Builders of small robot arms and gantries need a compact AC servo motor with a holding brake. The arm must stay where it is when power fails. The drive is separate. It supplies motor and brake, and needs incremental feedback of 2,500 lines with index and commutation signals.

The motor replaces others on an existing flange. That flange takes a 50 h6 pilot 3 mm high and M5 screws on a 70 mm circle. The coupling takes a 14 h6 shaft 30 mm long, with a 5 mm key and an M5 end thread. Two cables, one for power and brake and one for feedback, arrive from the flange side. They end in M23 couplings 28 mm across and about 50 mm long.

We machine, wind and assemble in house. Regional suppliers cover casting, forging, pressing, powder metal, sheet metal, profiles, plastics, rubber, finishing and electronics.

| Target | Value |
| --- | --- |
| Volume | 20,000 a year |
| Output | 400 W; 1.27 N m at 3,000 rpm; 3.82 N m peak; 6,000 rpm at most |
| Supply | 220 V class; 3.1 A continuous, 9.3 A peak |
| Shaft load | 180 N radial at mid-length, 90 N axial |
| Bearing life | 20,000 h at rated speed |
| Brake holding torque | at least 1.5 N m |
| Free play when held | at most 1.5° |
| Brake supply | 24 V ±10%, at most 0.6 A |
| Frame | 60 mm square |
| Length behind mounting face | at most 135 mm |
| Height with cables fitted | at most 105 mm |
| Mass | at most 1.9 kg |
| Continuous duty | 40 °C room, on a painted aluminium plate 250 × 250 × 6 mm |
| Protection | IP65, except the shaft exit |
| Factory cost | at most €95 |

## Design

**What the numbers ask for**

Rated power is 1.27 N m × 314 rad/s = 399 W. The radial load acts 15 mm outside the mounting face. Everything else must share 135 mm of length in a 60 mm square.

**1. A short winding makes room for the brake**

I use twelve slots and ten poles, with each coil round one tooth. The insulators and winding heads then take 6 mm at each end of a 42 mm stack. A six-pole distributed winding has overlapping heads of about 15 mm. That adds 18 mm to a 122 mm body, and 140 mm is too long.

The rotor is 34.3 mm across its band and 42 mm long. Rated torque needs a gap shear of 1.27 / (2 × 38.8 cm³) = 16 kPa, and the peak three times that. This calls for N45SH magnets, 3 mm thick. At 9.3 A a 40 mm stack would give only about 3.79 N m hot, after iron loss and drag, which is short of the 3.82 N m peak. With 42 mm the estimate is 3.79 × 42 / 40 = 3.98 N m.

- Estimated rated current is 2.92 A, with iron loss and drag counted. Two wires of 0.4 mm share it, at 1.46 / 0.126 = 11.6 A/mm². That is high, so the winding is potted and the stack is shrunk into the housing.
- At 6,000 rpm the back EMF between lines is 1.46 × 628 / (1.73 × 3.1) = 171 V with hot magnets and about 190 V with cold ones.
- At that speed each 3.9 g magnet pulls outward with 24 N. Ten of them load the 0.15 mm glass band to about 12 MPa.

**2. The brake sits ahead of the rear bearing, the encoder behind it**

With both behind the bearing, lining dust would reach the code disc unless a second wall were added. Here one 4 mm wall carries the bearing, takes the brake's heat and separates the two chambers.

Lengths add up to 6.5 (flange) + 70.5 (tube) + 41.6 (rear housing) + 0.75 (gasket) + 2.65 (cover) = 122 mm.

**3. Springs hold, current releases**

A permanent-magnet brake has no play, but it releases only within a window of current and needs another magnet. The brief allows 1.5° of play, so the cheaper spring brake is enough.

- Six springs, each 2.6 mm short of free at 8.5 N/mm, press 133 N.
- Two faces at 16.5 mm mean radius with a friction of 0.4 hold 2 × 0.4 × 133 × 16.5 = 1.75 N m. With the gap worn from 0.2 to 0.3 mm they hold 1.68 N m.
- The disc has 0.04 mm play on a 20 mm square hub, which gives 0.33°, or 0.49° at the 0.06 mm limit. The armature's 0.2 mm on its spacers at 21 mm radius adds 0.55°.
- The coil takes 0.52 A cold at 24 V. That is a lot of power for this size, and it is the price of a 0.3 mm worn gap in a 48 mm pack.

**4. The front bearing locates the shaft**

The radial load puts 180 × 116.5 / 91.3 = 230 N on the front bearing and 50 N on the rear one. The rear bearing's wave washer also pushes the shaft forward, which adds to an outward pull. A washer of 0.3 mm strip would press 53 N and leave the 6002 a life of only 18,500 h. One of 0.25 mm presses 53 × (0.25 / 0.3)³ = 31 N. Four machined lengths set its 1.5 mm gap. Each is held to ±0.05 mm, so the gap closes by 0.2 mm at most, and the washer then presses 39 N.

With 40 N counted, an outward pull of 90 N becomes 130 N. The 6002 sees 0.56 × 230 + 1.75 × 130 = 356 N, and its life is (5,600 / 356)³ million turns, or 21,600 h. Against an inward push the washer helps: 0.56 × 230 + 2.1 × 59 = 253 N gives 60,000 h. A running test must show that the rear bearing stays quiet with so soft a washer. A collar and a ring hold the front bearing's inner race; a lip and a shimmed retaining ring hold the outer. The rear 6900 floats against a wave washer, so housing and shaft can lengthen by different amounts when hot.

The shaft is C45. Bending at the front bearing is 180 × 25.2 / 331 = 14 MPa. The 14.3 mm ring groove sees 13 MPa, or 52 with a notch factor of 4; C45 endures some 250.

**5. Four long bolts close a cross-shaped frame**

The mounting screws need open corners, so the tube is a cross with 40 mm arms. An M5 head clears its walls by 0.5 mm. Short screws at each joint would need eight threads. Four M3 × 82 bolts from the front clamp shield, tube and rear housing together, and their heads sink below the mounting face. They are a special length, which 80,000 a year can carry.

The housing pieces weigh about 0.38 kg in aluminium. In iron they would add some 0.6 kg and break the mass limit.

**6. Connectors lie down**

An upright receptacle with a 50 mm coupling passes 105 mm. Angled ones put the coupling's top at 30 + 51.3 + 14 = 95.3 mm. They stand 30 mm apart, so 28 mm couplings fit side by side. Their feet need the rear housing's upper corners filled. The two upper mounting screws are therefore reached with an L-key in the 70.5 mm between flange and rear housing.

**7. An encoder built into the motor**

A complete bought encoder brings its own case and bearing, which the cost aim can't carry. I buy the glass disc, lamp and sensor chip, and add a moulded carrier, a turned hub and a board. The carrier pilots in the bore that is turned with the bearing seat. A picked shim sets 1 mm between disc and sensor.

**8. Keeping water out**

O-rings of 1.5 mm cord in 1.2 mm glands seal both tube joints at 20% squeeze. The 1 mm cover gasket is held to 0.75 mm by a metal land. The bolts' ports lie outside the O-rings, behind only 1.1 mm of tube wall.

**How it is made**

- Shield, rear housing and cover: die-cast A380, with fits, seats and holes machined afterwards. Milling them from solid would cost more every time than a die does over 20,000 a year. The price is draft.
- Tube: 6063 extrusion with its bolt ports formed in, then bored.
- Laminations, counter plate and armature: stamped; the brake plates are then ground flat.
- Magnet body, brake hub and balance plates: pressed powder, which gives grooves, keyway and holes with little cutting.
- Friction disc: hot-pressed, then milled to thickness.
- Shaft: turned, keyways milled, seats ground between its centres.
- Cover gasket: cut from NBR sheet on a steel-rule die.
- Insulators and encoder carrier: moulded PBT-GF30.
- Bought: bearings, magnets, wire, retaining rings, O-rings, encoder optics, and receptacles with leads crimped in.

**Leads**

Phase leads run from a keyed plug on the connection ring through a 14 mm notch in the brake, then up the power well. Brake leads join them there. Earth has its own screw on bare metal. Fourteen signal leads rise through a separate well. The wells have no bushes, so the leads need sleeves there, which aren't in the model yet.

**Assembly**

1. Bond, insulate and wind the stator. Solder on the connection ring, pot, and shrink the stator into the heated tube.
2. Build, band and balance the rotor. Fit the brake hub, then the front shield with its bearing.
3. Guide the rotor into the stator.
4. Fit bearing, earth lug, power receptacle and brake pack to the rear housing.
5. Push on the phase plug. Turn the shaft until the hub enters the disc, and tighten the four bolts crosswise.
6. Fit the encoder, align its board, and set the disc with the rotor locked by current.
7. Fit the signal receptacle, cover and labels. Test insulation, back EMF, brake torque and runout.

For service, the cover alone opens the encoder. The brake needs the encoder out and then the rear end off.

**Check against the brief**

| Target | Verdict |
| --- | --- |
| 1.27 N m, 400 W | to be tested; estimated at 2.92 A |
| 3.82 N m peak at 9.3 A | not shown yet; 3.98 N m hot after iron loss and drag is an estimate only 4% over; to be tested hot, and the stack must grow if it falls short |
| 6,000 rpm, 220 V | to be tested; up to 190 V of back EMF, plus the winding's drop, still to be worked out |
| Shaft load, 20,000 h | too close to call at 21,600 h under a constant full outward pull, 60,000 h under an inward push; 20,000 h allows 45 N for washer and rotor weight together, so washers must be checked by force; grease life when hot to be tested |
| Holding torque | open; 1.68 N m worn if the lining gives 0.4, and 1.5 N m needs 0.36, so its friction must be measured before release; test each motor |
| Free play | met, 1.04° at worst of 1.5° |
| Brake supply | current met with the coil at 20 °C, 0.57 A at 26.4 V, but a start below about 8 °C would pass 0.6 A; the buyer must name the coldest start, or the coil be rewound; release at 21.6 V to be tested |
| Flange, shaft, frame | flange and frame met: pilot 50 h6 × 3, holes on 70 mm, 60 mm square; shaft open: keyway and thread fit, but only the outer 26.4 of its 30 mm are 14 h6, so the buyer must say if the coupling clears the 15 mm step |
| Length | met, 122 of 135 mm |
| Height | met, 95.3 of 105 mm |
| Mass | met by estimate, about 1.6 of 1.9 kg |
| Feedback | met: 2,500 lines, index and commutation tracks |
| Continuous duty | in doubt; winding 46 W, iron and drag 33 W, brake 9 W and encoder 1 W through 1.39 W/K give 64 K, so 104 °C against the encoder plug's 105 °C; it needs a plug rated higher, then a test |
| IP65 | to be tested; the thin wall at the ports is the doubt, and they must move outward if it leaks |
| €95 | not costed, and open until quotes are in; castings, powder parts, the spring brake and the built-in encoder serve it |
| 20,000 a year | the processes suit it; in-house hours are still to be worked out |

Two more trade-offs are mine. There is no winding temperature sensor, so the drive must guard against overload, which the buyer has yet to confirm. The slot takes 84 turns only with thin-enamel wire, so the winding must be proved before the lamination die is cut.

design.py (build123d, millimetres) builds the pieces and their assembly, and ends with product, the parts list, where each made piece names the folder of its shop programs. Its other words: bodies: what moves as one, the first standing still; joins: how the copies of a body hold; joints: a tree, each at 0 in the pose drawn; after: joints that move first; flexible: thin and springy; stops: copies that meet at the end of a range; springs: their two ends; cables: drawn only; order: each copy with the way it comes from, and how far; show: about six seconds of the product at work; stands: false if it is held, hung or bolted down; mounted: what a wall, door or bench holds; in_place: wound, tied or threaded where it sits; yearly: how many are made in a year; spec: the ratings, loads, sizes and flows of such a product; drives: what moves each axis; tools: tool points with their payload; tolerances: datums, sizes and fits that matter, by piece. Part 1 of 3:

FILE: design.py
"""AC servo motor, 60 mm frame, 400 W, with holding brake and optical encoder.

Pieces are drawn with the shaft along z, z rising toward the rear, and y up. A name that ends in _Z is a depth behind the mounting face.
"""
from math import cos, hypot, radians, sin, sqrt, tan

from build123d import *


# Fits and edges
SLIP, PRESS, BEARING_PRESS, BOND_PLAY = 0.03, 0.03, 0.01, 0.02
LEAD_IN = 0.4
TAP_DRILL = {2: 1.6, 2.5: 2.05, 3: 2.5, 5: 4.2}
PITCH = {2: 0.4, 2.5: 0.45, 3: 0.5, 5: 0.8}
CLEAR = {2: 2.2, 2.5: 2.7, 3: 3.4}
CORD, GLAND_W, GLAND_DEPTH, GLAND_LAND = 1.5, 2, 1.2, 1  # O-rings on the spigots
SHIELD_SEAL_D, HOUSING_SEAL_D = 51.5, 52.5
SPIGOT_L, SEAL_LEAD = 4, 0.8

# Frame: a cross whose notched corners let the mounting bolts pass
FRAME, ARM, ARM_R, NOTCH_R = 60, 40, 3, 4
SCREW_NEAR, SCREW_FAR = 16, 26
FRONT_SCREWS = [(-SCREW_NEAR, SCREW_FAR), (-SCREW_FAR, -SCREW_NEAR), (SCREW_NEAR, -SCREW_FAR), (SCREW_FAR, SCREW_NEAR)]
COVER_SCREWS = [(y, x) for x, y in FRONT_SCREWS]  # in the other four shoulders
FRONT_SCREW_L, FRONT_THREAD_L, UNDER_HEAD_R = 82, 12, 0.15  # a tie bolt through the tube into the rear housing, longer than any stock M3
CAP_HEAD, CAP_EDGE = (5.5, 3, 2.5, 1.6), 0.3  # ISO 4762 M3: across, high, key, depth of the socket
DOWEL_AT, DOWEL_D, DOWEL_L, DOWEL_IN = (11.5, 27.5), 2, 6, 3.5
DOWEL_HOLE_D, DOWEL_HOLE_L = 2.2, 3.5
HEAD_SINK_D, HEAD_SINK = 6, 3.1

# Front shield: the usual 60 mm servo flange, pilot 50 h6, four 5.5 holes on a circle of 70
FLANGE_T, FLANGE_R, FLANGE_DRAFT = 6.5, 5, 1
MOUNT_PCD, MOUNT_D, MOUNT_CHAMFER = 70, 5.5, 0.2
PILOT_D, PILOT_H, PILOT_BORE, NOSE_D = 50, 3, 46.4, 36
RECESS_Z, RIBS, RIB_W, RIB_Z = 0.8, 8, 2, -1.8
WEB_Z, FRONT_POCKET_D, FRONT_BOSS_D, FRONT_LIP_D, FRONT_LIP_T = 4, 48.6, 37, 27.5, 1.5
CORE_DRAFT, CAST_R = 3, 0.8

# Front bearing 6002, with its DIN 472 and DIN 471 rings. It locates the shaft: each ring lies on the front wall of its groove,
# and the outer ring is bonded in and shimmed tight against the lip.
FRONT_BEARING = (15, 32, 9, 20.4)  # bore, outside, width, inner ring
FRONT_SEAT_D = FRONT_BEARING[1] + BOND_PLAY
BORE_RING_Z, BORE_RING_T, BORE_GROOVE_D, BORE_GROOVE_W = 2.5, 1.2, 33.7, 1.3
DISC_D, DISC_BORE, DISC_T = 31.8, 16.5, 0.5
BEARING_SHIM = (32, 22, 0.3)  # DIN 988, picked from 0.1 to 0.5
SPACER_BORE, SPACER_T = 27.8, 1.2
SHAFT_RING_T, SHAFT_GROOVE_D, SHAFT_GROOVE_W = 1, 14.3, 1.1
DISC_Z = BORE_RING_Z + BORE_RING_T
SPACER_Z = DISC_Z + DISC_T + BEARING_SHIM[2]
FRONT_BEARING_Z = SPACER_Z + SPACER_T
COLLAR_Z = FRONT_BEARING_Z + FRONT_BEARING[2]
FRONT_BOSS_Z = COLLAR_Z + FRONT_LIP_T

# Housing tube
TUBE_L, TUBE_EDGE = 70.5, 0.3
TUBE_BORE, TUBE_FRONT_BORE, PORT_D = 55, 54, 3.8  # the front screws pass through extruded ports
REAR_Z = FLANGE_T + TUBE_L

# Stator: twelve teeth, needle-wound in six pairs of neighbours
SLOTS, SHEETS, SHEET_T = 12, 84, 0.5
STACK_Z, STACK_L = 22.5, SHEETS * SHEET_T
SHRINK = 0.09  # the aluminium tube outgrows the iron by 0.05 at 100 C
STATOR_D, STATOR_BORE = TUBE_BORE + SHRINK, 35.2
TOOTH_W, TIP_BACK, SLOT_FLOOR, SLOT_MOUTH, SLOT_R = 4, 18.5, 24.6, 2.4, 0.5
INDEX_NOTCHES, INDEX_NOTCH_D = 4, 1.5
HALF_PITCH, PAIRS = 180 / SLOTS, SLOTS // 2
LINER_T, WEDGE_SHORT = 0.15, 0.5  # the wedge lies on both lips of the liner, and ends so far short of the teeth
INSULATOR_D, INSULATOR_BASE, INSULATOR_H, MOULD_DRAFT = 53, 2.5, 6, 0.5
LINER_L = STACK_L + 2 * INSULATOR_BASE
COIL_TURNS, WIRE_D, NEEDLE_LANE, COIL_PLAY, END_TURN = 84, 0.4, 1.3, 0.05, (2.6, 3.3)  # laid in layers, bare copper fills 46% of a slot; the needle is 1.1 wide
COIL_FROM, COIL_TO = TIP_BACK + 2 * (LINER_T + COIL_PLAY), SLOT_FLOOR - LINER_T - COIL_PLAY
COIL_OHMS = 2.6
RING_D, RING_BORE, BOARD_T = 53, 36, 1.6
RESIN_CAP_D, RESIN_CAP_T = 49, 1  # the potting covers the ring's joints, which stand 0.5 high at most
COIL_PAD_R, COIL_PAD_ANGLE, COIL_HOLE_D = 22.3, 21, 0.65
LEAD_TURN = 54  # the first pair of coils, the phase plug and the brake's notch lie in line under the power receptacle
STATOR_TURN = LEAD_TURN - HALF_PITCH
RING_Z = STACK_Z + STACK_L + INSULATOR_H

# Keyed plugs of the phase and brake leads: width, thickness, height of the header, height when mated
PHASE_PLUG, BRAKE_PLUG, SHROUD_T = (12.8, 4.4, 9, 14), (6, 3.2, 4.2, 6.2), 0.7
PHASE_R, PHASE_PITCH, PHASE_PIN_D, PHASE_HOLE_D, BRAKE_PITCH = 21.6, 4, 1, 1.1, 2

# Rotor: ten poles on two bonded packs; the second pack is turned over, which offsets its row against cogging
POLES, ROW_OFFSET = 10, 3
CORE_D, CORE_SEAT_D, CORE_BORE, POLE_RIB_W, POLE_RIB_H = 28, 16, 16.1, 1, 0.6
TAB_W, TAB_H, TAB_WAY_DEPTH = 2.9, 1, 1.2  # a tab in each sheet's bore runs in a keyway of the shaft
MAGNET_T, MAGNET_EDGE, MAGNET_GAP, BAND_T = 3, 2.6, 1.1, 0.15
BALANCE_D, BALANCE_T, BALANCE_L, BALANCE_PCD, BALANCE_HOLES, BALANCE_HOLE_D = 33, 2, 5, 26, 6, 2.5
RIB_TURN = ROW_OFFSET / 2 + 180 / POLES

# Shaft: end 14 h6 x 30, keyway 5 to DIN 6885, centre thread M5
SHAFT_D, SHAFT_OUT, SHAFT_CHAMFER, SHAFT_STEP_Z = 14, 30, 0.8, -3.6
KEYWAY_W, KEYWAY_L, KEYWAY_DEPTH, KEYWAY_Z, KEYWAY_TURN = 5, 17, 3, -17.5, 155
END_THREAD_L, END_DRILL_L, END_SINK_D = 15, 18, 6
COLLAR_D, HUB_SEAT_D, NECK_D, NECK_CHAMFER, JOURNAL_L = 19, 13, 12, 0.1, 5.7
TAIL_D, TAIL_PLAY, TAIL_L, TAIL_THREAD_L, TAIL_DRILL_L, TAIL_SINK_D = 6, 0.01, 6.8, 7, 9, 3.6
KEY_W, KEY_L, KEY_DEPTH = 3, 6, 1.8  # DIN 6885 key of the brake hub

# Rear housing, a die-cast shell; its own z counts from the joint with the tube. A wall with the rear bearing parts the brake's chamber from the encoder's.
REAR_L, EAR_FRONT_L, EAR_L, EAR_D, EAR_R = 41.6, 5.5, 8, 70, 2.5
REAR_DRAFT, REAR_END_DRAFT, PAD_STOCK = 1, 2, 0.8  # drafted for its die
DIE_DRAFT, DEEP_DRAFT, DIE_STOCK, DIE_R = 2, 1.5, 0.4, 1.5
REAR_BEARING = (10, 22, 6, 13.8)  # 6900
CHAMBER_D, RECESS_FROM, WALL_FRONT, WALL_BACK = 50.4, 19, 21, 25
BEARING_SUNK, WAVE_GAP, LIP_BORE, LIP_T = 0.5, 1.5, 17, 1.3  # four lengths set the wave washer's gap, one each of shield, tube, rear housing and shaft; each is held within 0.05 either way
WAVE_WASHER = (21.6, 17, 0.25)
REAR_BOSS_D, WALL_RIB_W, ENCODER_SEAT_D, SPOT_FACE = 29, 6, 46, 0.5
SHELL, ROOF_X, ROOF_Y, ROOF_BACK = 2.7, -7, 24.2, 40  # the encoder's chamber keeps a thicker roof for the foot screws
CAVITY_D = FRAME - 2 * SHELL
# Each shoulder is tapped at one end and cored from the other. Four lobes of the encoder's chamber pass the cup of the brake's; the upper two hollow the filled corners.
CUP_D, LOBE_FROM, LOBE_IN, LOBE_REACH, LOBE_R, LOBE_FLOOR, CORNER_FLOOR = 52, 10, 19.3, 47, 2.2, 12, 6
POCKET_D, POCKET_L, WELL_POCKET_L = 4.8, 17, 9  # cored from the joint face; the one before the power well is short
WELL_D, WELL_LOW_D, WELL_OUT, WELL_R, WELL_FLOOR, LEDGE_Y = 19.8, 19, 18.2, 2.2, 16, 27  # the power well, with its ledge for the earth screw
SIGNAL_WELL_W, SIGNAL_WELL_L, SIGNAL_WELL_Z, SIGNAL_WELL_FLOOR = 13, 7, 104, 22.5
TIE_LEAD_D, TIE_LEAD_L, TIE_THREAD_L, TIE_DRILL_L = 3.8, 3.4, 8.9, 10  # for the front screws
COVER_THREAD_L, COVER_DRILL_L, FOOT_THREAD_L, FOOT_DRILL_L, POST_THREAD_L, POST_DRILL_L = 6, 7.5, 3.8, 4.5, 5.7, 6.8
LIP_FRONT = WALL_FRONT + BEARING_SUNK + REAR_BEARING[2] + WAVE_GAP
LIP_BACK = LIP_FRONT + LIP_T
REAR_BEARING_Z = REAR_Z + WALL_FRONT + BEARING_SUNK

# Rear cover, 3.4 thick with its gasket (sheet to ISO 3302-1 ST1); a land round its pilot seats on the housing and sets the squeeze
GASKET_T, GASKET_GAP, GASKET_INSET, GASKET_BORE, GASKET_R, GASKET_HOLE_D, COVER_LAND_D = 1, 0.75, 0.3, 56, 1.5, 3.2, 55.6
COVER_T, COVER_DRAFT, COVER_EDGE_R = 3.4 - GASKET_GAP, 2, 0.4
COVER_PILOT_D, COVER_PILOT_L, COVER_POCKET_D, COVER_WALL, COVER_SINK_D = CAVITY_D - 0.4, 2, 50, 2, 6.7
WEB_LAND, WEB_SLOPE = 0.6, 45  # two sloping webs in its upper notches close the lobes
COVER_Z = REAR_Z + REAR_L + GASKET_GAP

# Spring-applied brake, a closed pack whose back is screwed to the front of the wall
BRAKE_D, BRAKE_PLAY, BRAKE_PCD, BRAKE_GAP = 48, 0.1, 42, 0.2
LEAD_NOTCH_W, LEAD_NOTCH_R, PLATE_NOTCH, YOKE_NOTCH = 14, 2, 18.8, 16  # the way of the phase plug and its leads; the last two are its floors
PLATE_T, PLATE_BORE, PLATE_SINK_D = 1.9, 29, 4.5
LINING_D, LINING_T, LINING_PLAY, LINING_RELIEF, LINING_DRAFT = 37, 3.5, 0.04, 0.3, 1  # the disc's bore is cut to suit each lot of hubs, for a play of 0.02 to 0.06
ARMATURE_T, ARMATURE_BORE, GUIDE_D, GUIDE_PLAY = 3.3, 13.5, 4, 0.2
BRAKE_WIRE_D, BRAKE_TURNS = 0.212, 970
GUIDE_L = LINING_T + ARMATURE_T + BRAKE_GAP
YOKE_L, YOKE_BORE, GROOVE_IN, GROOVE_OUT, GROOVE_L, COIL_SUNK = 15, 13, 25, 37, 11, 0.5
YOKE_THREAD_L, YOKE_DRILL_L, YOKE_DOWEL_IN, YOKE_DOWEL_ANGLE = 6, 7.2, 4, 240
SPRINGS, SPRING_D, SPRING_WIRE, SPRING_COILS, SPRING_FREE = 6, 4, 0.7, 8, 12.8
SPRING_PCD, SPRING_POCKET_D, SPRING_POCKET_L = (GROOVE_OUT + BRAKE_D) / 2, 4.2, 10
SPRING_L = SPRING_POCKET_L + BRAKE_GAP
BOLT_ANGLES, GUIDE_ANGLES = (45, 165, 285), (60, 180, 300)
SPRING_ANGLES = [30 + 360 / SPRINGS * k for k in range(SPRINGS)]
HUB_AF, HUB_R, HUB_L, HUB_CLEAR, HUB_LEAD, HUB_LAND = 20, 3, 7, 0.8, 0.5, 0.15  # the steel hub stands well back from the armature, which it would draw away from the magnet
HUB_KEYWAY, HUB_KEYWAY_W = HUB_SEAT_D / 2 - KEY_DEPTH + KEY_W + 0.2, KEY_W + 0.1
YOKE_Z = REAR_Z + WALL_FRONT - YOKE_L
LINING_Z = YOKE_Z - GUIDE_L
PLATE_Z = LINING_Z - PLATE_T
ARMATURE_Z = LINING_Z + LINING_T
NECK_Z = ARMATURE_Z - HUB_CLEAR
HUB_Z = NECK_Z - HUB_L
KEY_Z = HUB_Z + HUB_L / 2
TAB_WAY_L = HUB_Z - STACK_Z + KEY_W
TAB_WAY_Z = (HUB_Z + STACK_Z) / 2

# Optical encoder, piloted in the bore that is turned with the rear bearing's seat
ENCODER_Z, ENCODER_TURN = REAR_Z + LIP_BACK, 130
CARRIER_D, CARRIER_WALL, CARRIER_FLOOR, CARRIER_H, CARRIER_BORE, CARRIER_PILOT_H = 31, 1.5, 1.2, 7.5, 13, 1
POST_D, POST_PCD, POST_ANGLES = 6, 39, (60, 180, 300)
PILOT_PLAY, LAMP_PLAY = 0.1, 0.2
TRACK_R, OPTIC_ANGLE, LAMP_D, LAMP_H, LAMP_PITCH, LAMP_LEAD_R, LAMP_LEAD_D, LAMP_HOLE_D, CRADLE_H = 11, 150, 4, 2.9, 2, 17.5, 0.5, 0.8, 3.8
CODE_D, CODE_BORE, CODE_T = 26, 8, 1  # the disc is centred on its track under a microscope, then bonded
ENCODER_SHIM = (12, TAIL_D, 0.5)  # DIN 988, picked from 0.1 to 1 for a gap of 1 between disc and sensor
SLEEVE_D, SLEEVE_SEAT, SLEEVE_DRILL_D, SLEEVE_REAM_L, SLEEVE_FLOOR = 12, 6.9, 5.8, 6.3, 6.8
SETTER_D, SETTER_L, SETTER_AF, SETTER_FLAT_L = 7.8, 12.8, 6, 2  # the hub's nose stands through the board; a hollow socket sets and holds it by its flats
TAIL_Z = REAR_BEARING_Z + JOURNAL_L
SLEEVE_Z = REAR_BEARING_Z + REAR_BEARING[2] + ENCODER_SHIM[2]
PCB_D, PCB_BORE, PCB_FLAT, PCB_Z = 46, 9, 19, ENCODER_Z + CARRIER_H
PCB_HOLE_D = 3  # the board shifts 0.25 each way on its screws, to bring the sensor onto the track
SENSOR_W, SENSOR_T = 5, 0.9
WAYS, WAY_PITCH, HEADER_X, HEADER_DEPTH, HEADER_H, PLUG_OUT = 14, 1, 9, 5.4, 3, 2  # Molex Pico-Clasp

# Angled receptacles, M23 x 1, flange holes 19.8 apart; their own origin is the middle of the foot
PLUG_X, PLUG_Z, PLUG_H = 15, 99, 21.3
FOOT_W, FOOT_T, FOOT_R, FOOT_PITCH = 25.7, 3, 1.5, 19.8
ELBOW_D, ELBOW_FRONT, ELBOW_BACK, ELBOW_BACK_R, ELBOW_R = 23, -19.5, 9.2, 12, 6
COLUMN_W, COLUMN_FRONT, COLUMN_BACK, COLUMN_R, COLUMN_BACK_R, COLUMN_BLEND = 21.4, -10.4, 8.9, 5.5, 9, 0.6
FLUTE_D, RELIEF_D, RELIEF_DEPTH, RELIEF_Z = 5, 8, 2.2, -11  # the column is fluted for the front screws' heads, the elbow relieved for their driver
BEAD_W, BEAD_H = 1.4, 0.2
FOOT_SCREW = (2.5, 6, 4.5, 1.85)  # ISO 14580: thread, length, head across and high
RISER_D, THROAT_D, SOCKET_D, SOCKET_L = 16, 13.5, 19, 4
FOOT_SEAL_D, FOOT_CORD, FOOT_GLAND = 21, 1, (1.4, 0.8)
BARREL_D, BARREL_L, MOUTH_D, MOUTH_L, BARREL_BORE, THREAD_TURNS = 23, 15.5, 20.2, 4.5, 17.6, 8
MOUTH_NOTCH_W, MOUTH_NOTCH_L = 2.4, 1.2
RED_RING_D, RED_CORD = 20, 2.5
INSERT_D, INSERT_BORE, INSERT_DEPTH, PIN_BACK, PIN_TAIL = 17.2, 14.6, 10, 2.5, 3
INSERT_KEYS = {50: (1.4, 2), 90: (1.4, 2), 135: (1.4, 2), 270: (0.8, 3)}  # by angle: twice the height, and the width
MOUTH_Z = ELBOW_FRONT - BARREL_L
INSERT_L = BARREL_L + SOCKET_L - PIN_TAIL
POWER_PIN_D, FINE_PIN_D = 1.6, 1
POWER_PINS = [(2.4, -2.7), (2.4, 2.7), (-2.4, -2.7), (-2.4, 2.7)]  # U, V, W, earth
BRAKE_PINS = [(4.8, 0), (-4.8, 0), (0, 0)]  # plus, minus, spare
EARTH_X, EARTH_Y, EARTH_Z, EARTH_SEAT = 17, 26, 104, (11, 7)  # the seat is milled bare
LUG_T, LUG_REACH, LUG_H = 0.6, 4.6, 5
LOCK_WASHER = (6, 3.2, 0.4)  # DIN 6798 A

# Labels
LABEL_T, LABEL_W, LABEL_L, LABEL_R, LABEL_Z, WARNING_D, WARNING_Z = 0.15, 27, 43, 2, 45, 20, 10.6


def polar(radius, angle):
    return radius * cos(radians(angle)), radius * sin(radians(angle))


def lean(length, draft):
    """What a diameter gains over a length at a draft angle."""
    return 2 * length * tan(radians(draft))


MOUNTS = [polar(MOUNT_PCD / 2, 45 + 90 * k) for k in range(4)]
SIGNAL_PINS = [*(polar(2.8, 60 * k) for k in range(6)), *(polar(5, 90 + 36 * k) for k in range(10)), (0, 0)]
FOOT_HOLES = [(i * FOOT_PITCH / 2, j * FOOT_PITCH / 2) for i, j in ((1, 1), (-1, 1), (-1, -1), (1, -1))]
BOLTS = [polar(BRAKE_PCD / 2, a) for a in BOLT_ANGLES]
GUIDES = [polar(BRAKE_PCD / 2, a) for a in GUIDE_ANGLES]
SPRING_SEATS = [polar(SPRING_PCD / 2, a) for a in SPRING_ANGLES]
YOKE_DOWEL = polar(BRAKE_PCD / 2, YOKE_DOWEL_ANGLE)
POSTS = [polar(POST_PCD / 2, a) for a in POST_ANGLES]
WALL_BOLTS = [polar(BRAKE_PCD / 2, LEAD_TURN + a) for a in BOLT_ANGLES]
WALL_DOWEL, WALL_DOWEL_L = polar(BRAKE_PCD / 2, LEAD_TURN + YOKE_DOWEL_ANGLE), DOWEL_L - YOKE_DOWEL_IN + 0.5
WALL_POSTS = [polar(POST_PCD / 2, ENCODER_TURN + a) for a in POST_ANGLES]
PAIR_ANGLES = [360 / PAIRS * k for k in range(PAIRS)]
COIL_PADS = [[polar(COIL_PAD_R, a + side * COIL_PAD_ANGLE) for side in (-1, 1)] for a in PAIR_ANGLES]
PHASE_WAYS = [-PHASE_PITCH, 0, PHASE_PITCH]
PHASE_PADS = [(PHASE_R, y) for y in PHASE_WAYS]
LAMP_PADS = [tuple(Vector(LAMP_LEAD_R, side * LAMP_PITCH / 2).rotate(Axis.Z, OPTIC_ANGLE))[:2] for side in (1, -1)]
ON_Z = (Align.CENTER, Align.CENTER, Align.MIN)


# ---------------------------------------------------------------- shared sketches

def half_section(*corners):
    """A section to revolve about z. A corner is (diameter, z), with "C" or "R" and a size for a chamfer or fillet."""
    with BuildSketch() as section:
        Polygon(*[(d / 2, z) for d, z, *_ in corners], align=None)
        for d, z, *edge in corners:
            if edge:
                {"C": chamfer, "R": fillet}[edge[0]](section.vertices().sort_by_distance((d / 2, z, 0))[0], edge[1])
    return Plane.XZ * section.sketch


def spigot(bore, root, way):
    """Corners of a spigot for a bore, from its root to its tip, with the O-ring's gland."""
    d, floor = bore - SLIP, bore - 2 * GLAND_DEPTH
    near, far = root + way * GLAND_LAND, root + way * (GLAND_LAND + GLAND_W)
    return [(d, root), (d, near), (floor, near), (floor, far), (d, far), (d, root + way * SPIGOT_L, "C", LEAD_IN)]


def frame_outline(z=0, pad=None):
    """The cross of the frame; with pad, its upper corners are filled to that height."""
    with BuildSketch() as outline:
        Rectangle(FRAME, ARM)
        Rectangle(ARM, FRAME)
        if pad:
            Rectangle(FRAME, pad, align=(Align.CENTER, Align.MIN))
        for reach, radius in ((hypot(ARM, ARM), NOTCH_R), (hypot(ARM, FRAME), ARM_R), (hypot(FRAME, 2 * (pad or FRAME)), EAR_R)):
            if corners := [v for v in outline.vertices() if abs(2 * hypot(v.X, v.Y) - reach) < 0.01]:
                fillet(corners, radius)
    return Pos(0, 0, z) * outline.sketch


def rounded_outline(corners):
    with BuildSketch() as outline:
        Polygon(*[(x, y) for x, y, _ in corners], align=None)
        for x, y, radius in corners:
            if radius:
                fillet(outline.vertices().sort_by_distance((x, y, 0))[0], radius)
    return outline.sketch


def drill_holes(places, d, depth, thread=None, thread_l=0):
    """Blind holes with a drill's point, down the -z of each place; a thread is drawn at its major diameter."""
    mouth = [(thread, 0), (thread, -thread_l), (d, -thread_l)] if thread else [(d, 0)]
    with BuildPart() as hole:
        revolve(half_section((0, 0), *mouth, (d, -depth), (0, -depth - d / 2 / tan(radians(70)))), Axis.Z)
    return [place * hole.part for place in places]


def from_front(points, z):
    return [Location((x, y, z), (180, 0, 0)) for x, y in points]


def from_rear(points, z):
    return [Location((x, y, z)) for x, y in points]


# ---------------------------------------------------------------- housing

def front_recess():
    """Corners of the cast recess between boss ring and pilot ring."""
    gain = lean(PILOT_H + RECESS_Z, CORE_DRAFT)
    return [(NOSE_D, -PILOT_H), (NOSE_D + gain, RECESS_Z, "R", CAST_R), (PILOT_BORE - gain, RECESS_Z, "R", CAST_R), (PILOT_BORE, -PILOT_H)]


def front_pocket():
    """Corners of the cast pocket between spigot and bearing boss."""
    tip = FLANGE_T + SPIGOT_L
    return [(FRONT_POCKET_D, tip), (FRONT_POCKET_D - lean(tip - WEB_Z, CORE_DRAFT), WEB_Z, "R", CAST_R),
            (FRONT_BOSS_D + lean(FRONT_BOSS_Z - WEB_Z, CORE_DRAFT), WEB_Z, "R", CAST_R), (FRONT_BOSS_D, FRONT_BOSS_Z, "R", CAST_R)]


def face_ribs():
    foot = RIB_W + lean(RECESS_Z + 1 - RIB_Z, CORE_DRAFT)
    with BuildPart() as rib:
        with BuildSketch(Plane.YZ.offset(NOSE_D / 2 - 0.5)) as section:
            Polygon((-RIB_W / 2, RIB_Z), (RIB_W / 2, RIB_Z), (foot / 2, RECESS_Z + 1), (-foot / 2, RECESS_Z + 1), align=None)
            fillet(section.vertices().group_by(Axis.Y)[0], RIB_W / 4)
        extrude(amount=(PILOT_BORE - NOSE_D) / 2 + 1)
    return [place * rib.part for place in PolarLocations(0, RIBS, 180 / RIBS).local_locations]


def make_front_shield():
    seat, groove_z = FRONT_SEAT_D, BORE_RING_Z + BORE_GROOVE_W
    with BuildPart() as shield:
        with BuildSketch():
            RectangleRounded(FRAME, FRAME, FLANGE_R)
        extrude(amount=FLANGE_T, taper=FLANGE_DRAFT)
        Cylinder(FRAME / 2 - 2, FLANGE_T, align=ON_Z, mode=Mode.SUBTRACT)
        revolve(half_section(
            (seat, -PILOT_H, "C", LEAD_IN), *front_recess(), (PILOT_D, -PILOT_H, "C", LEAD_IN), (PILOT_D, 0), (FRAME - 2, 0), (FRAME - 2, FLANGE_T),
            *spigot(TUBE_FRONT_BORE, FLANGE_T, 1), *front_pocket(), (FRONT_LIP_D, FRONT_BOSS_Z), (FRONT_LIP_D, COLLAR_Z), (seat, COLLAR_Z),
            (seat, groove_z), (BORE_GROOVE_D, groove_z), (BORE_GROOVE_D, BORE_RING_Z), (seat, BORE_RING_Z)), Axis.Z)
        add(face_ribs())
        with Locations(*from_front(MOUNTS, 0)):
            CounterSinkHole(MOUNT_D / 2, MOUNT_D / 2 + MOUNT_CHAMFER, FLANGE_T, 90)
        with Locations(*from_front(FRONT_SCREWS, 0)):
            CounterBoreHole(CLEAR[3] / 2, HEAD_SINK_D / 2, HEAD_SINK, FLANGE_T)
        add(drill_holes(from_rear([DOWEL_AT], FLANGE_T), DOWEL_HOLE_D, DOWEL_HOLE_L), mode=Mode.SUBTRACT)
    return shield.part


def make_cap_screw(length):
    across, high, key, socket = CAP_HEAD
    with BuildPart() as screw:
        revolve(half_section((0, -length), (3, -length, "C", LEAD_IN), (3, 0, "R", UNDER_HEAD_R), (across, 0), (across, high, "C", CAP_EDGE), (0, high)), Axis.Z)
        with BuildSketch(Plane.XY.offset(high)):
            RegularPolygon(key / 2, 6, major_radius=False)
        extrude(amount=-socket, mode=Mode.SUBTRACT)
    return screw.part


def make_housing_tube():
    shoulder = STACK_Z - FLANGE_T
    with BuildPart() as tube:
        extrude(frame_outline(), TUBE_L)
        chamfer(tube.faces().filter_by(Axis.Z).edges(), TUBE_EDGE)
        with Locations(*FRONT_SCREWS):
            Hole(PORT_D / 2)
        revolve(half_section(
            (0, 0), (TUBE_FRONT_BORE + SEAL_LEAD, 0), (TUBE_FRONT_BORE, SEAL_LEAD), (TUBE_FRONT_BORE, shoulder), (TUBE_BORE, shoulder),
            (TUBE_BORE, TUBE_L - SEAL_LEAD), (TUBE_BORE + SEAL_LEAD, TUBE_L), (0, TUBE_L)), Axis.Z, mode=Mode.SUBTRACT)
        add(drill_holes(from_front([DOWEL_AT], 0) + from_rear([DOWEL_AT], TUBE_L), DOWEL_D - 0.1, DOWEL_IN + 1, DOWEL_D, DOWEL_IN), mode=Mode.SUBTRACT)
    return tube.part


def rear_skin(stock=0):
    """The outside of the rear housing: drafted both ways from the parting, with a cone at each end of the filled corners."""
    parting, corner = REAR_L - EAR_L, hypot(FRAME, FRAME)
    with BuildPart() as skin:
        extrude(frame_outline(parting, FRAME / 2 + PAD_STOCK), -parting - stock, taper=REAR_DRAFT)
        extrude(frame_outline(parting, FRAME / 2 + PAD_STOCK), EAR_L + stock, taper=REAR_END_DRAFT)
        front, rear = (EAR_D - stock * (corner - EAR_D) / length for length in (EAR_FRONT_L, EAR_L))
        revolve(half_section((0, -stock), (front, -stock), (corner, EAR_FRONT_L), (corner, parting), (rear, REAR_L + stock), (0, REAR_L + stock)), Axis.Z, mode=Mode.INTERSECT)
    return skin.part


def chamber_wall():
    """Corners of the cast wall of the brake's chamber, from the recess out to the mouth."""
    return [(CHAMBER_D - lean(SPIGOT_L + RECESS_FROM, DIE_DRAFT), RECESS_FROM), (CHAMBER_D, -SPIGOT_L)]


def lobe_outlines():
    """The mouths of the four lobes, in the order of the front screws' shoulders from +x, +y on; the first two hollow the filled corners too."""
    out, side = CAVITY_D / 2, ARM / 2 - SHELL
    corner = [(LOBE_IN, LOBE_FROM), (out, LOBE_FROM), (out, LOBE_REACH - out), (LOBE_REACH - ROOF_Y, ROOF_Y), (LOBE_IN, ROOF_Y)]
    plain = [(side, LOBE_FROM), (out, LOBE_FROM), (out, side), (side, side)]
    return [Rot(0, 0, 90 * k) * rounded_outline([(x, y, LOBE_R) for x, y in corners]) for k, corners in enumerate((corner, corner, plain, plain))]


def lobe_core(k, outline):
    """A lobe as deep as it goes; one that reaches into a filled corner steps over the front screw's thread."""
    rim, floor = REAR_L + DIE_STOCK, CORNER_FLOOR if k < 2 else LOBE_FLOOR
    with BuildPart() as core:
        extrude(Pos(0, 0, rim) * outline, floor - rim, taper=DEEP_DRAFT)
        fillet(core.edges().group_by(Axis.Z)[0], CAST_R)
        if floor < LOBE_FLOOR:
            with BuildSketch():
                Rectangle(FRAME, 2 * LOBE_IN, rotation=90 * k)
            extrude(amount=LOBE_FLOOR, taper=DEEP_DRAFT, mode=Mode.SUBTRACT)
    return core.part


def bearing_boss():
    """The boss behind the wall, as cast, with three ribs for the encoder's posts."""
    with BuildPart() as boss:
        with BuildSketch(Plane.XY.offset(LIP_BACK + DIE_STOCK)) as top:
            Circle(REAR_BOSS_D / 2)
            with PolarLocations(POST_PCD / 4, len(POSTS), ENCODER_TURN + POST_ANGLES[0]):
                SlotCenterToCenter(POST_PCD / 2, WALL_RIB_W)
            fillet([v for v in top.vertices() if hypot(v.X, v.Y) < REAR_BOSS_D / 2 + 0.01 and abs(v.Y) > 0.01], DIE_R)
        extrude(amount=WALL_BACK - LIP_BACK - DIE_STOCK, taper=-CORE_DRAFT)
    return boss.part


def encoder_chamber():
    """The cast room behind the wall: round, with a flat roof, and with four lobes that run on beside the brake's chamber."""
    rim = REAR_L + DIE_STOCK
    with BuildPart() as room:
        revolve(half_section((0, WALL_BACK), (CAVITY_D - lean(rim - WALL_BACK, DIE_DRAFT), WALL_BACK, "R", DIE_R), (CAVITY_D, rim), (0, rim)), Axis.Z)
        with BuildSketch(Plane.XY.offset(ROOF_BACK)):
            with Locations((ROOF_X, ROOF_Y)):
                Rectangle(FRAME, FRAME, align=Align.MIN)
        extrude(amount=WALL_BACK - ROOF_BACK, taper=-DIE_DRAFT, mode=Mode.SUBTRACT)
        add([lobe_core(k, outline) for k, outline in enumerate(lobe_outlines())])
        revolve(half_section((0, 0), (CUP_D + lean(WALL_BACK, DEEP_DRAFT), 0), (CUP_D, WALL_BACK, "R", CAST_R), (0, WALL_BACK)), Axis.Z, mode=Mode.SUBTRACT)
        add(bearing_boss(), mode=Mode.SUBTRACT)
        fillet(room.faces().filter_by(Axis.Z).filter_by_position(Axis.Z, WALL_BACK - 0.01, WALL_BACK + 0.01)[0].inner_wires()[0].edges(), CAST_R)
    return room.part


def front_pockets():
    """What is cored from the joint face: a pocket in each shoulder that is tapped from the rear, and a lead to each front screw's thread."""
    sizes = [(POCKET_D, WELL_POCKET_L if min(place) > 0 else POCKET_L) for place in COVER_SCREWS] + [(TIE_LEAD_D, TIE_LEAD_L)] * len(FRONT_SCREWS)
    with BuildPart() as pins:
        for place, (d, length) in zip(COVER_SCREWS + FRONT_SCREWS, sizes):
            with BuildSketch(Plane.XY.offset(-DIE_STOCK)):
                with Locations(place):
                    Circle(d / 2)
            extrude(amount=length + DIE_STOCK, taper=DIE_DRAFT)
        fillet([e for e in pins.edges().filter_by(GeomType.CIRCLE) if e.center().Z > TIE_LEAD_L + 1], CAST_R)
    return pins.part


def on_pad(x, z, y=FRAME / 2):
    return Location((x, y, z - REAR_Z), (-90, 0, 0))


def lead_wells():
    """The wells under the receptacles. The signal well opens only into the encoder's chamber; the power well only into the brake's, and keeps a ledge."""
    top = FRAME / 2 + PAD_STOCK + 1
    with BuildPart() as wells:
        with BuildSketch(Plane(on_pad(-PLUG_X, SIGNAL_WELL_Z, top))):
            RectangleRounded(SIGNAL_WELL_W, SIGNAL_WELL_L, WELL_R)
        extrude(amount=SIGNAL_WELL_FLOOR - top, taper=DIE_DRAFT)
        with BuildSketch(Plane(on_pad(PLUG_X, PLUG_Z, top))):
            Circle(WELL_D / 2)
        extrude(amount=LEDGE_Y - top, taper=DIE_DRAFT)
        with BuildSketch(Plane(on_pad(PLUG_X, PLUG_Z, LEDGE_Y))) as shaft:
            Circle(WELL_LOW_D / 2)
            with Locations((WELL_OUT - PLUG_X, 0)):
                Rectangle(WELL_D, WELL_D, align=(Align.MAX, Align.MIN), mode=Mode.INTERSECT)
            fillet(shaft.vertices(), WELL_R)
        extrude(amount=WELL_FLOOR - LEDGE_Y, taper=DIE_DRAFT)
    return wells.part


def make_rear_housing():
    seat, recess = REAR_BEARING[1], BRAKE_D + BRAKE_PLAY
    with BuildPart() as housing:
        add(rear_skin())
        split(bisect_by=Plane.XZ.offset(-FRAME / 2), keep=Keep.TOP)
        revolve(half_section((0, 0), *spigot(TUBE_BORE, 0, -1), (0, -SPIGOT_L)), Axis.Z)
        revolve(half_section(
            (0, LIP_BACK), (LIP_BORE, LIP_BACK), (LIP_BORE, LIP_FRONT), (seat, LIP_FRONT), (seat, WALL_FRONT, "C", LEAD_IN), (recess, WALL_FRONT),
            (recess, RECESS_FROM + LEAD_IN), *chamber_wall(), (0, -SPIGOT_L)), Axis.Z, mode=Mode.SUBTRACT)
        for core in (encoder_chamber(), front_pockets(), lead_wells()):
            add(core, mode=Mode.SUBTRACT)
        with Locations((0, 0, LIP_BACK)):
            Cylinder(ENCODER_SEAT_D / 2, 2 * DIE_STOCK, align=ON_Z, mode=Mode.SUBTRACT)
        with Locations(*from_rear(WALL_BOLTS, WALL_BACK + DIE_R)):
            CounterBoreHole(CLEAR[3] / 2, HEAD_SINK_D / 2, DIE_R + SPOT_FACE, WALL_BACK + DIE_R - WALL_FRONT)
        add(drill_holes(from_front(FRONT_SCREWS, 0), TAP_DRILL[3], TIE_DRILL_L, 3, TIE_THREAD_L), mode=Mode.SUBTRACT)
        add(drill_holes(from_rear(WALL_POSTS, LIP_BACK), TAP_DRILL[2.5], POST_DRILL_L, 2.5, POST_THREAD_L), mode=Mode.SUBTRACT)
        add(drill_holes(from_rear(COVER_SCREWS, REAR_L), TAP_DRILL[3], COVER_DRILL_L, 3, COVER_THREAD_L), mode=Mode.SUBTRACT)
        add(drill_holes(from_front([DOWEL_AT], 0), DOWEL_HOLE_D, DOWEL_HOLE_L), mode=Mode.SUBTRACT)
        add(drill_holes(from_front([WALL_DOWEL], WALL_FRONT), DOWEL_HOLE_D, WALL_DOWEL_L), mode=Mode.SUBTRACT)
        feet = [on_pad(side * PLUG_X + x, PLUG_Z + z) for side in (1, -1) for x, z in FOOT_HOLES]
        add(drill_holes(feet, TAP_DRILL[2.5], FOOT_DRILL_L, 2.5, FOOT_THREAD_L), mode=Mode.SUBTRACT)
        with BuildSketch(Plane(on_pad(PLUG_X, EARTH_Z, EARTH_Y))):
            SlotOverall(*EARTH_SEAT)
        extrude(amount=LEDGE_Y - EARTH_Y, mode=Mode.SUBTRACT)
        with BuildSketch(Plane(on_pad(EARTH_X, EARTH_Z, EARTH_Y))):
            Circle(3 / 2)
        extrude(amount=WELL_FLOOR - EARTH_Y, mode=Mode.SUBTRACT)
    return housing.part


def cover_outline():
    """The flat of the housing's rear end: the cross, with its upper notches filled out to the foot of the cones."""
    with BuildSketch() as outline:
        add(frame_outline(pad=FRAME / 2))
        Circle(EAR_D / 2, mode=Mode.INTERSECT)
        fillet([v for v in outline.vertices() if v.Y > 0 and hypot(v.X, v.Y) > EAR_D / 2 - 0.01], ARM_R)
    return outline.sketch


def cover_plate():
    """In the upper notches the plate is only a web, which slopes like the housing's corner."""
    gain = lean(COVER_T - WEB_LAND, WEB_SLOPE)
    with BuildPart() as slopes:
        revolve(half_section((EAR_D + gain, 2 * WEB_LAND - COVER_T), (EAR_D + gain, COVER_T), (EAR_D - gain, COVER_T)), Axis.Z)
        with BuildSketch():
            with Locations(*[(side * FRAME / 2, FRAME / 2) for side in (1, -1)]):
                RectangleRounded(FRAME - ARM, FRAME - ARM, NOTCH_R)
        extrude(amount=COVER_T, taper=-COVER_DRAFT, mode=Mode.INTERSECT)
    with BuildPart() as plate:
        extrude(cover_outline(), COVER_T, taper=COVER_DRAFT)
        fillet(plate.edges().group_by(Axis.Z)[-1], COVER_EDGE_R)
        add(slopes.part, mode=Mode.SUBTRACT)
    return plate.part


def cover_pocket():
    floor = COVER_T - COVER_WALL
    return half_section((0, -COVER_PILOT_L), (COVER_POCKET_D, -COVER_PILOT_L), (COVER_POCKET_D - lean(COVER_PILOT_L + floor, CORE_DRAFT), floor, "R", CAST_R), (0, floor))


def make_rear_cover():
    with BuildPart() as cover:
        add(cover_plate())
        revolve(half_section((0, 0), (COVER_LAND_D, 0), (COVER_LAND_D, -GASKET_GAP), (COVER_PILOT_D, -GASKET_GAP), (COVER_PILOT_D, -COVER_PILOT_L, "C", LEAD_IN),
                             (0, -COVER_PILOT_L)), Axis.Z)
        revolve(cover_pocket(), Axis.Z, mode=Mode.SUBTRACT)
        with Locations(*from_rear(COVER_SCREWS, COVER_T)):
            CounterSinkHole(CLEAR[3] / 2, COVER_SINK_D / 2, COVER_T, 90)
    return cover.part


def gasket_outline():
    """It runs round the cover's land and round the lobes, with every corner rounded for the steel rule."""
    with BuildSketch() as opening:
        Circle(GASKET_BORE / 2)
        add(lobe_outlines())
        offset(amount=GASKET_R)
        offset(amount=-GASKET_R)
    with BuildSketch() as outline:
        add(cover_outline())
        offset(amount=-GASKET_INSET)
        add(opening.sketch, mode=Mode.SUBTRACT)
    return outline.sketch


def make_cover_gasket():
    with BuildPart() as gasket:
        extrude(gasket_outline(), GASKET_T)
        with Locations(*COVER_SCREWS):
            Hole(GASKET_HOLE_D / 2)
    return gasket.part


def flat_ring(outside, bore, thickness):
    with BuildPart() as ring:
        with BuildSketch():
            Circle(outside / 2)
            Circle(bore / 2, mode=Mode.SUBTRACT)
        extrude(amount=thickness)
    return ring.part


def make_bearing_cover():
    return flat_ring(DISC_D, DISC_BORE, DISC_T)


def make_bearing_spacer():
    return flat_ring(DISC_D, SPACER_BORE, SPACER_T)


def make_rating_label():
    with BuildPart() as label:
        with BuildSketch():
            RectangleRounded(LABEL_W, LABEL_L, LABEL_R)
        extrude(amount=LABEL_T)
    return label.part


def make_warning_label():
    with BuildPart() as label:
        with BuildSketch():
            Circle(WARNING_D / 2)
        extrude(amount=LABEL_T)
    return label.part


# ---------------------------------------------------------------- stator

def beside_tooth(along, across):
    """A point of the slot on +x, given along and across the tooth above it."""
    return tuple(Vector(along, -across).rotate(Axis.Z, HALF_PITCH))[:2]


def slot_corners():
    """One slot, from its mouth in the bore round to the mouth again: x, y, corner radius."""
    neck = (TIP_BACK - SLOT_MOUTH / 2 * sin(radians(HALF_PITCH))) / cos(radians(HALF_PITCH))
    upper = [(STATOR_BORE / 2 - 1.5, SLOT_MOUTH / 2, SLOT_R / 2), (neck, SLOT_MOUTH / 2, SLOT_R / 2),
             (*beside_tooth(TIP_BACK, TOOTH_W / 2), SLOT_R), (*beside_tooth(SLOT_FLOOR, TOOTH_W / 2), SLOT_R)]
    return [*upper, (SLOT_FLOOR / cos(radians(HALF_PITCH)), 0, SLOT_R), *[(x, -y, r) for x, y, r in upper[::-1]]]


def make_stator_lamination():
    slot = rounded_outline(slot_corners()[::-1])
    with BuildPart() as sheet:
        with BuildSketch():
            Circle(STATOR_D / 2)
            Circle(STATOR_BORE / 2, mode=Mode.SUBTRACT)
            with PolarLocations(0, SLOTS, HALF_PITCH):
                add(slot, mode=Mode.SUBTRACT)
            with PolarLocations(STATOR_D / 2, INDEX_NOTCHES):
                Circle(INDEX_NOTCH_D / 2, mode=Mode.SUBTRACT)
        extrude(amount=SHEET_T)
    return sheet.part


def slot_half(along, lane):
    """How far a slot reaches from a tooth's middle, up to a lane of that width down the slot."""
    return along * tan(radians(HALF_PITCH)) - lane / 2 / cos(radians(HALF_PITCH))


def liner_corners(inset=0):
    """The line of the slot liner, inset from the iron; its lips cover the tooth tips to their ends."""
    upper = [beside_tooth(TIP_BACK + inset, slot_half(TIP_BACK, SLOT_MOUTH)), beside_tooth(TIP_BACK + inset, TOOTH_W / 2 + inset), beside_tooth(SLOT_FLOOR - inset, TOOTH_W / 2 + inset)]
    return [*upper, ((SLOT_FLOOR - inset) / cos(radians(HALF_PITCH)), 0), *[(x, -y) for x, y in upper[::-1]]]


def make_slot_liner():
    with BuildPart() as liner:
        with BuildSketch():
            with BuildLine():
                outer = FilletPolyline(*liner_corners(), radius=SLOT_R)
                inner = FilletPolyline(*liner_corners(LINER_T), radius=SLOT_R - LINER_T)
                Line(outer @ 0, inner @ 0)
                Line(outer @ 1, inner @ 1)
            make_face()
        extrude(amount=LINER_L, dir=(0, 0, 1))
    return liner.part


def make_slot_wedge():
    """Pushed in under the coils after winding, it closes the liner across the slot's mouth."""
    under, over = TIP_BACK + LINER_T, TIP_BACK + 2 * LINER_T
    ends = [beside_tooth(along, TOOTH_W / 2 + WEDGE_SHORT) for along in (over, under)]
    with BuildPart() as wedge:
        with BuildSketch():
            Polygon((over / cos(radians(HALF_PITCH)), 0), *ends, (under / cos(radians(HALF_PITCH)), 0), *[(x, -y) for x, y in ends[::-1]], align=None)
        extrude(amount=LINER_L, dir=(0, 0, 1))
    return wedge.part


def make_end_insulator():
    with BuildSketch() as walls:
        Circle(INSULATOR_D / 2)
        RegularPolygon(SLOT_FLOOR, SLOTS, major_radius=False, rotation=HALF_PITCH, mode=Mode.SUBTRACT)
        RegularPolygon(TIP_BACK, SLOTS, major_radius=False, rotation=HALF_PITCH)
        Circle(STATOR_BORE / 2, mode=Mode.SUBTRACT)
        with PolarLocations(TIP_BACK, SLOTS, HALF_PITCH):
            Rectangle(SLOT_FLOOR - TIP_BACK, SLOT_MOUTH, mode=Mode.SUBTRACT)
    with BuildPart() as insulator:
        with BuildSketch():
            add(walls.sketch)
            with PolarLocations((TIP_BACK + SLOT_FLOOR) / 2, SLOTS):
                Rectangle(SLOT_FLOOR - TIP_BACK + 1, TOOTH_W)
        extrude(amount=INSULATOR_BASE)
        extrude(Pos(0, 0, INSULATOR_BASE) * walls.sketch, INSULATOR_H - INSULATOR_BASE, taper=MOULD_DRAFT)
    return insulator.part


def make_coil():
    """One wire on the two teeth beside the slot on +x, about the middle of the stack, with its crossover and both its ends."""
    lined, ease = TOOTH_W / 2 + LINER_T, SLOT_R / 2  # the first layer is eased where the liner rounds into the slot's corners
    flank = [(COIL_FROM - ease, lined + 2 * ease), (COIL_FROM + ease, lined), (COIL_TO - ease, lined), (COIL_TO + ease, lined + 2 * ease)]
    with BuildPart() as winding:
        for along, end_turn in zip((COIL_FROM, COIL_TO), END_TURN):
            with BuildSketch(Plane.YZ.offset(along)):
                RectangleRounded(2 * slot_half(along, NEEDLE_LANE), LINER_L + 2 * end_turn, end_turn)
        loft(ruled=True)
        with BuildSketch():
            Polygon(*flank[::-1], *[(x, -y) for x, y in flank], align=None)
        extrude(amount=LINER_L / 2, both=True, mode=Mode.SUBTRACT)
    with BuildPart() as coil:
        with Locations(Rot(0, 0, -HALF_PITCH), Rot(0, 0, HALF_PITCH)):
            add(winding.part)
        with BuildSketch(Plane.XZ):
            with Locations((COIL_PAD_R, LINER_L / 2 + 1)):
                Circle(WIRE_D / 2)
        extrude(amount=NEEDLE_LANE, both=True)
        with BuildSketch(Plane.XY.offset(LINER_L / 2 + 1)):
            with Locations(*COIL_PADS[0]):
                Circle(WIRE_D / 2)
        extrude(amount=INSULATOR_H - INSULATOR_BASE + BOARD_T - 0.8)
    return coil.part

def make_potting():
    """The resin round both winding heads, in the needle's lanes and over the connection ring, about the middle of the stack; between the turns it is left out"""
    ring_z = RING_Z - STACK_Z - STACK_L / 2
    with BuildPart() as resin:
        with BuildSketch(Plane.XY.offset(LINER_L / 2), Plane.XY.offset(-STACK_L / 2 - INSULATOR_H)):
            RegularPolygon(SLOT_FLOOR, SLOTS, major_radius=False, rotation=HALF_PITCH)
            RegularPolygon(TIP_BACK, SLOTS, major_radius=False, rotation=HALF_PITCH, mode=Mode.SUBTRACT)
        extrude(amount=INSULATOR_H - INSULATOR_BASE)
        with BuildSketch():
            with PolarLocations(SLOT_FLOOR, SLOTS, HALF_PITCH):
                Rectangle(SLOT_FLOOR, NEEDLE_LANE - 2 * COIL_PLAY)
            RegularPolygon(SLOT_FLOOR - LINER_T, SLOTS, major_radius=False, rotation=HALF_PITCH, mode=Mode.INTERSECT)
            RegularPolygon(TIP_BACK + 2 * LINER_T, SLOTS, major_radius=False, rotation=HALF_PITCH, mode=Mode.SUBTRACT)
        extrude(amount=LINER_L / 2, both=True)
        with BuildSketch(Plane.XY.offset(LINER_L / 2)):
            with PolarLocations(TIP_BACK, SLOTS, HALF_PITCH):
                Rectangle(SLOT_FLOOR - TIP_BACK, SLOT_MOUTH)
            Circle(STATOR_BORE / 2, mode=Mode.SUBTRACT)
        extrude(amount=INSULATOR_H - INSULATOR_BASE)
        with BuildSketch(Plane.XY.offset(ring_z)):
            Circle(RING_BORE / 2)
            Circle(STATOR_BORE / 2, mode=Mode.SUBTRACT)
        extrude(amount=BOARD_T)
        with BuildSketch(Plane.XY.offset(ring_z + BOARD_T)):
            Circle(RESIN_CAP_D / 2)
            Circle(STATOR_BORE / 2, mode=Mode.SUBTRACT)
            with PolarLocations(PHASE_R, 1, HALF_PITCH):
                SlotOverall(*PHASE_PLUG[:2], rotation=90, mode=Mode.SUBTRACT)
        extrude(amount=RESIN_CAP_T)
        with PolarLocations(0, PAIRS, HALF_PITCH):
            add(make_coil(), mode=Mode.SUBTRACT)
    return resin.part


def make_connection_ring():
    with BuildPart() as board:
        with BuildSketch():
            Circle(RING_D / 2)
            Circle(RING_BORE / 2, mode=Mode.SUBTRACT)
            with Locations(*[pad for pair in COIL_PADS for pad in pair]):
                Circle(COIL_HOLE_D / 2, mode=Mode.SUBTRACT)
            with Locations(*PHASE_PADS):
                Circle(PHASE_HOLE_D / 2, mode=Mode.SUBTRACT)
        extrude(amount=BOARD_T)
    return board.part


def keyed_nose(width, thick, height):
    """The section that a header and its plug share, at the header's mouth."""
    with BuildSketch(Plane.XY.offset(height)) as nose:
        SlotOverall(width - 2 * SHROUD_T, thick - 2 * SHROUD_T, rotation=90)
        with Locations((thick / 2 - SHROUD_T, width / 8)):
            Rectangle(SHROUD_T, SHROUD_T)
    return nose.sketch


def make_header(width, thick, height, mated, pins=()):
    with BuildPart() as header:
        with BuildSketch():
            SlotOverall(width, thick, rotation=90)
        extrude(amount=height)
        extrude(keyed_nose(width, thick, height), SHROUD_T - height, mode=Mode.SUBTRACT)
        for y in pins:
            with Locations((0, y, -BOARD_T)):
                Cylinder(PHASE_PIN_D / 2, BOARD_T, align=ON_Z)
    return header.part


def make_plug(width, thick, height, mated):
    with BuildPart() as plug:
        with BuildSketch(Plane.XY.offset(height)):
            SlotOverall(width, thick, rotation=90)
        extrude(amount=mated - height)
        extrude(keyed_nose(width, thick, height), SHROUD_T - height)
    return plug.part


# ---------------------------------------------------------------- rotor

# Each step of the shaft: diameter, from, to, chamfer at its free end
SHAFT_STEPS = [
    (SHAFT_D, -SHAFT_OUT, SHAFT_STEP_Z, SHAFT_CHAMFER),
    (FRONT_BEARING[0] + BEARING_PRESS, SHAFT_STEP_Z, COLLAR_Z, LEAD_IN),
    (COLLAR_D, COLLAR_Z, STACK_Z - BALANCE_L, LEAD_IN),
    (CORE_SEAT_D + PRESS, STACK_Z - BALANCE_L, HUB_Z, LEAD_IN),
    (HUB_SEAT_D - SLIP, HUB_Z, NECK_Z, LEAD_IN),
    (NECK_D, NECK_Z, REAR_BEARING_Z, NECK_CHAMFER),
    (REAR_BEARING[0], REAR_BEARING_Z, TAIL_Z, LEAD_IN),
    (TAIL_D - TAIL_PLAY, TAIL_Z, TAIL_Z + TAIL_L, LEAD_IN)]
SHAFT_RING_Z = FRONT_BEARING_Z - SHAFT_RING_T
# Each keyway: diameter of its seat, depth, middle, length, width
KEYWAYS = [(SHAFT_D, KEYWAY_DEPTH, KEYWAY_Z, KEYWAY_L, KEYWAY_W), (CORE_SEAT_D, TAB_WAY_DEPTH, TAB_WAY_Z, TAB_WAY_L, KEY_W), (HUB_SEAT_D, KEY_DEPTH, KEY_Z, KEY_L, KEY_W)]


def make_shaft():
    end, journal, collar, *rear = SHAFT_STEPS
    tail, groove_end = rear[-1][2], SHAFT_RING_Z + SHAFT_GROOVE_W
    with BuildPart() as shaft:
        revolve(half_section(
            (0, -SHAFT_OUT), (SHAFT_D, -SHAFT_OUT, "C", end[3]), (SHAFT_D, end[2]), (journal[0], journal[1], "C", journal[3]),
            (journal[0], SHAFT_RING_Z), (SHAFT_GROOVE_D, SHAFT_RING_Z), (SHAFT_GROOVE_D, groove_end), (journal[0], groove_end),
            (journal[0], COLLAR_Z), (COLLAR_D, COLLAR_Z, "C", collar[3]), (COLLAR_D, collar[2], "C", collar[3]),
            *[corner for d, start, stop, edge in rear for corner in ((d, start), (d, stop, "C", edge))], (0, tail)), Axis.Z)
        add(drill_holes(from_front([(0, 0)], -SHAFT_OUT), TAP_DRILL[5], END_DRILL_L, 5, END_THREAD_L), mode=Mode.SUBTRACT)
        add(drill_holes(from_rear([(0, 0)], tail), TAP_DRILL[3], TAIL_DRILL_L, 3, TAIL_THREAD_L), mode=Mode.SUBTRACT)
        for place, sink in ((from_front([(0, 0)], -SHAFT_OUT), END_SINK_D), (from_rear([(0, 0)], tail), TAIL_SINK_D)):
            with Locations(*place):
                CounterSinkHole(1, sink / 2, sink / 2, 60)
        for d, depth, z, length, width in KEYWAYS:
            with BuildSketch(Plane.YZ.offset(d / 2 - depth)):
                with Locations((0, z)):
                    SlotOverall(length, width, rotation=90)
            extrude(amount=width, mode=Mode.SUBTRACT)
    return shaft.part


def make_rotor_lamination():
    with BuildPart() as sheet:
        with BuildSketch():
            Circle(CORE_D / 2)
            with PolarLocations(CORE_D / 2, POLES, RIB_TURN):
                RectangleRounded(2 * POLE_RIB_H, POLE_RIB_W, SHEET_T / 2)
            Circle(CORE_BORE / 2, mode=Mode.SUBTRACT)
            with Locations((CORE_BORE / 2, 0)):
                RectangleRounded(2 * TAB_H, TAB_W, SHEET_T / 2)
        extrude(amount=SHEET_T)
    return sheet.part


def make_balance_plate():
    """Its holes take the balancing putty."""
    with BuildPart() as plate:
        revolve(half_section((CORE_SEAT_D, 0), (BALANCE_D, 0), (BALANCE_D, BALANCE_T), (COLLAR_D, BALANCE_T), (COLLAR_D, BALANCE_L), (CORE_SEAT_D, BALANCE_L)), Axis.Z)
        with PolarLocations(BALANCE_PCD / 2, BALANCE_HOLES):
            Hole(BALANCE_HOLE_D / 2)
    return plate.part


def make_magnet():
    foot = sqrt((CORE_D / 2) ** 2 - (MAGNET_GAP / 2) ** 2)
    low, high = (Vector(r, -MAGNET_GAP / 2).rotate(Axis.Z, 180 / POLES) for r in (foot, foot + MAGNET_EDGE))
    with BuildPart() as magnet:
        with BuildSketch():
            with BuildLine():
                ThreePointArc((low.X, -low.Y), (CORE_D / 2, 0), low)
                ThreePointArc((high.X, -high.Y), (CORE_D / 2 + MAGNET_T, 0), high)
                Line(low, high)
                Line((low.X, -low.Y), (high.X, -high.Y))
            make_face()
        extrude(amount=STACK_L / 2, dir=(0, 0, 1))
    return magnet.part


def make_magnet_band():
    return flat_ring(CORE_D + 2 * (MAGNET_T + BAND_T), CORE_D + 2 * MAGNET_T, STACK_L)


# ---------------------------------------------------------------- brake

def hub_blank():
    """The square, with a lead-in for the friction disc at its rear end."""
    with BuildPart() as blank:
        with BuildSketch():
            RectangleRounded(HUB_AF, HUB_AF, HUB_R)
        extrude(amount=HUB_L - HUB_LEAD)
        with BuildSketch(Plane.XY.offset(HUB_L - HUB_LEAD)):
            RectangleRounded(HUB_AF - 2 * HUB_LAND, HUB_AF - 2 * HUB_LAND, HUB_R - HUB_LAND)
        extrude(amount=HUB_LEAD, taper=45)
    return blank.part


def make_brake_hub():
    with BuildPart() as hub:
        add(hub_blank())
        with Locations(*from_front([(0, 0)], 0)):
            CounterSinkHole(HUB_SEAT_D / 2, HUB_SEAT_D / 2 + LEAD_IN, HUB_L, 90)
        Box(HUB_KEYWAY, HUB_KEYWAY_W, HUB_L, align=(Align.MIN, Align.CENTER, Align.MIN), mode=Mode.SUBTRACT)
    return hub.part


def disc_blank(stock=0):
    bore = HUB_AF + LINING_PLAY - 2 * stock
    with BuildPart() as blank:
        with BuildSketch(Plane.XY.offset(LINING_T + stock)):
            Circle(LINING_D / 2)
        extrude(amount=-LINING_T - stock, taper=LINING_DRAFT)
        with BuildSketch():
            RectangleRounded(bore, bore, HUB_R - stock)
        extrude(amount=LINING_T + stock, mode=Mode.SUBTRACT)
        chamfer(blank.faces().sort_by(Axis.Z)[0].inner_wires()[0].edges(), LEAD_IN + stock)
    return blank.part


def make_friction_disc():
    """Relieved in the middle, so that both faces rub at the rim only."""
    with BuildPart() as disc:
        add(disc_blank())
        with Locations((0, 0, LINING_T - LINING_RELIEF)):
            Cylinder(PLATE_BORE / 2, LINING_RELIEF, align=ON_Z, mode=Mode.SUBTRACT)
    return disc.part


def brake_ring(outside, bore, floor):
    """A ring of the brake, with the notch for the leads."""
    with BuildSketch() as ring:
        Circle(outside / 2)
        Circle(bore / 2, mode=Mode.SUBTRACT)
        with Locations((floor, 0)):
            RectangleRounded(BRAKE_D / 2, LEAD_NOTCH_W, LEAD_NOTCH_R, align=(Align.MIN, Align.CENTER), mode=Mode.SUBTRACT)
    return ring.sketch


def make_counter_plate():
    with BuildPart() as plate:
        extrude(brake_ring(BRAKE_D, PLATE_BORE, PLATE_NOTCH), PLATE_T)
        with Locations(*from_front(GUIDES, 0)):
            CounterSinkHole(CLEAR[2] / 2, PLATE_SINK_D / 2, PLATE_T, 90)
    return plate.part
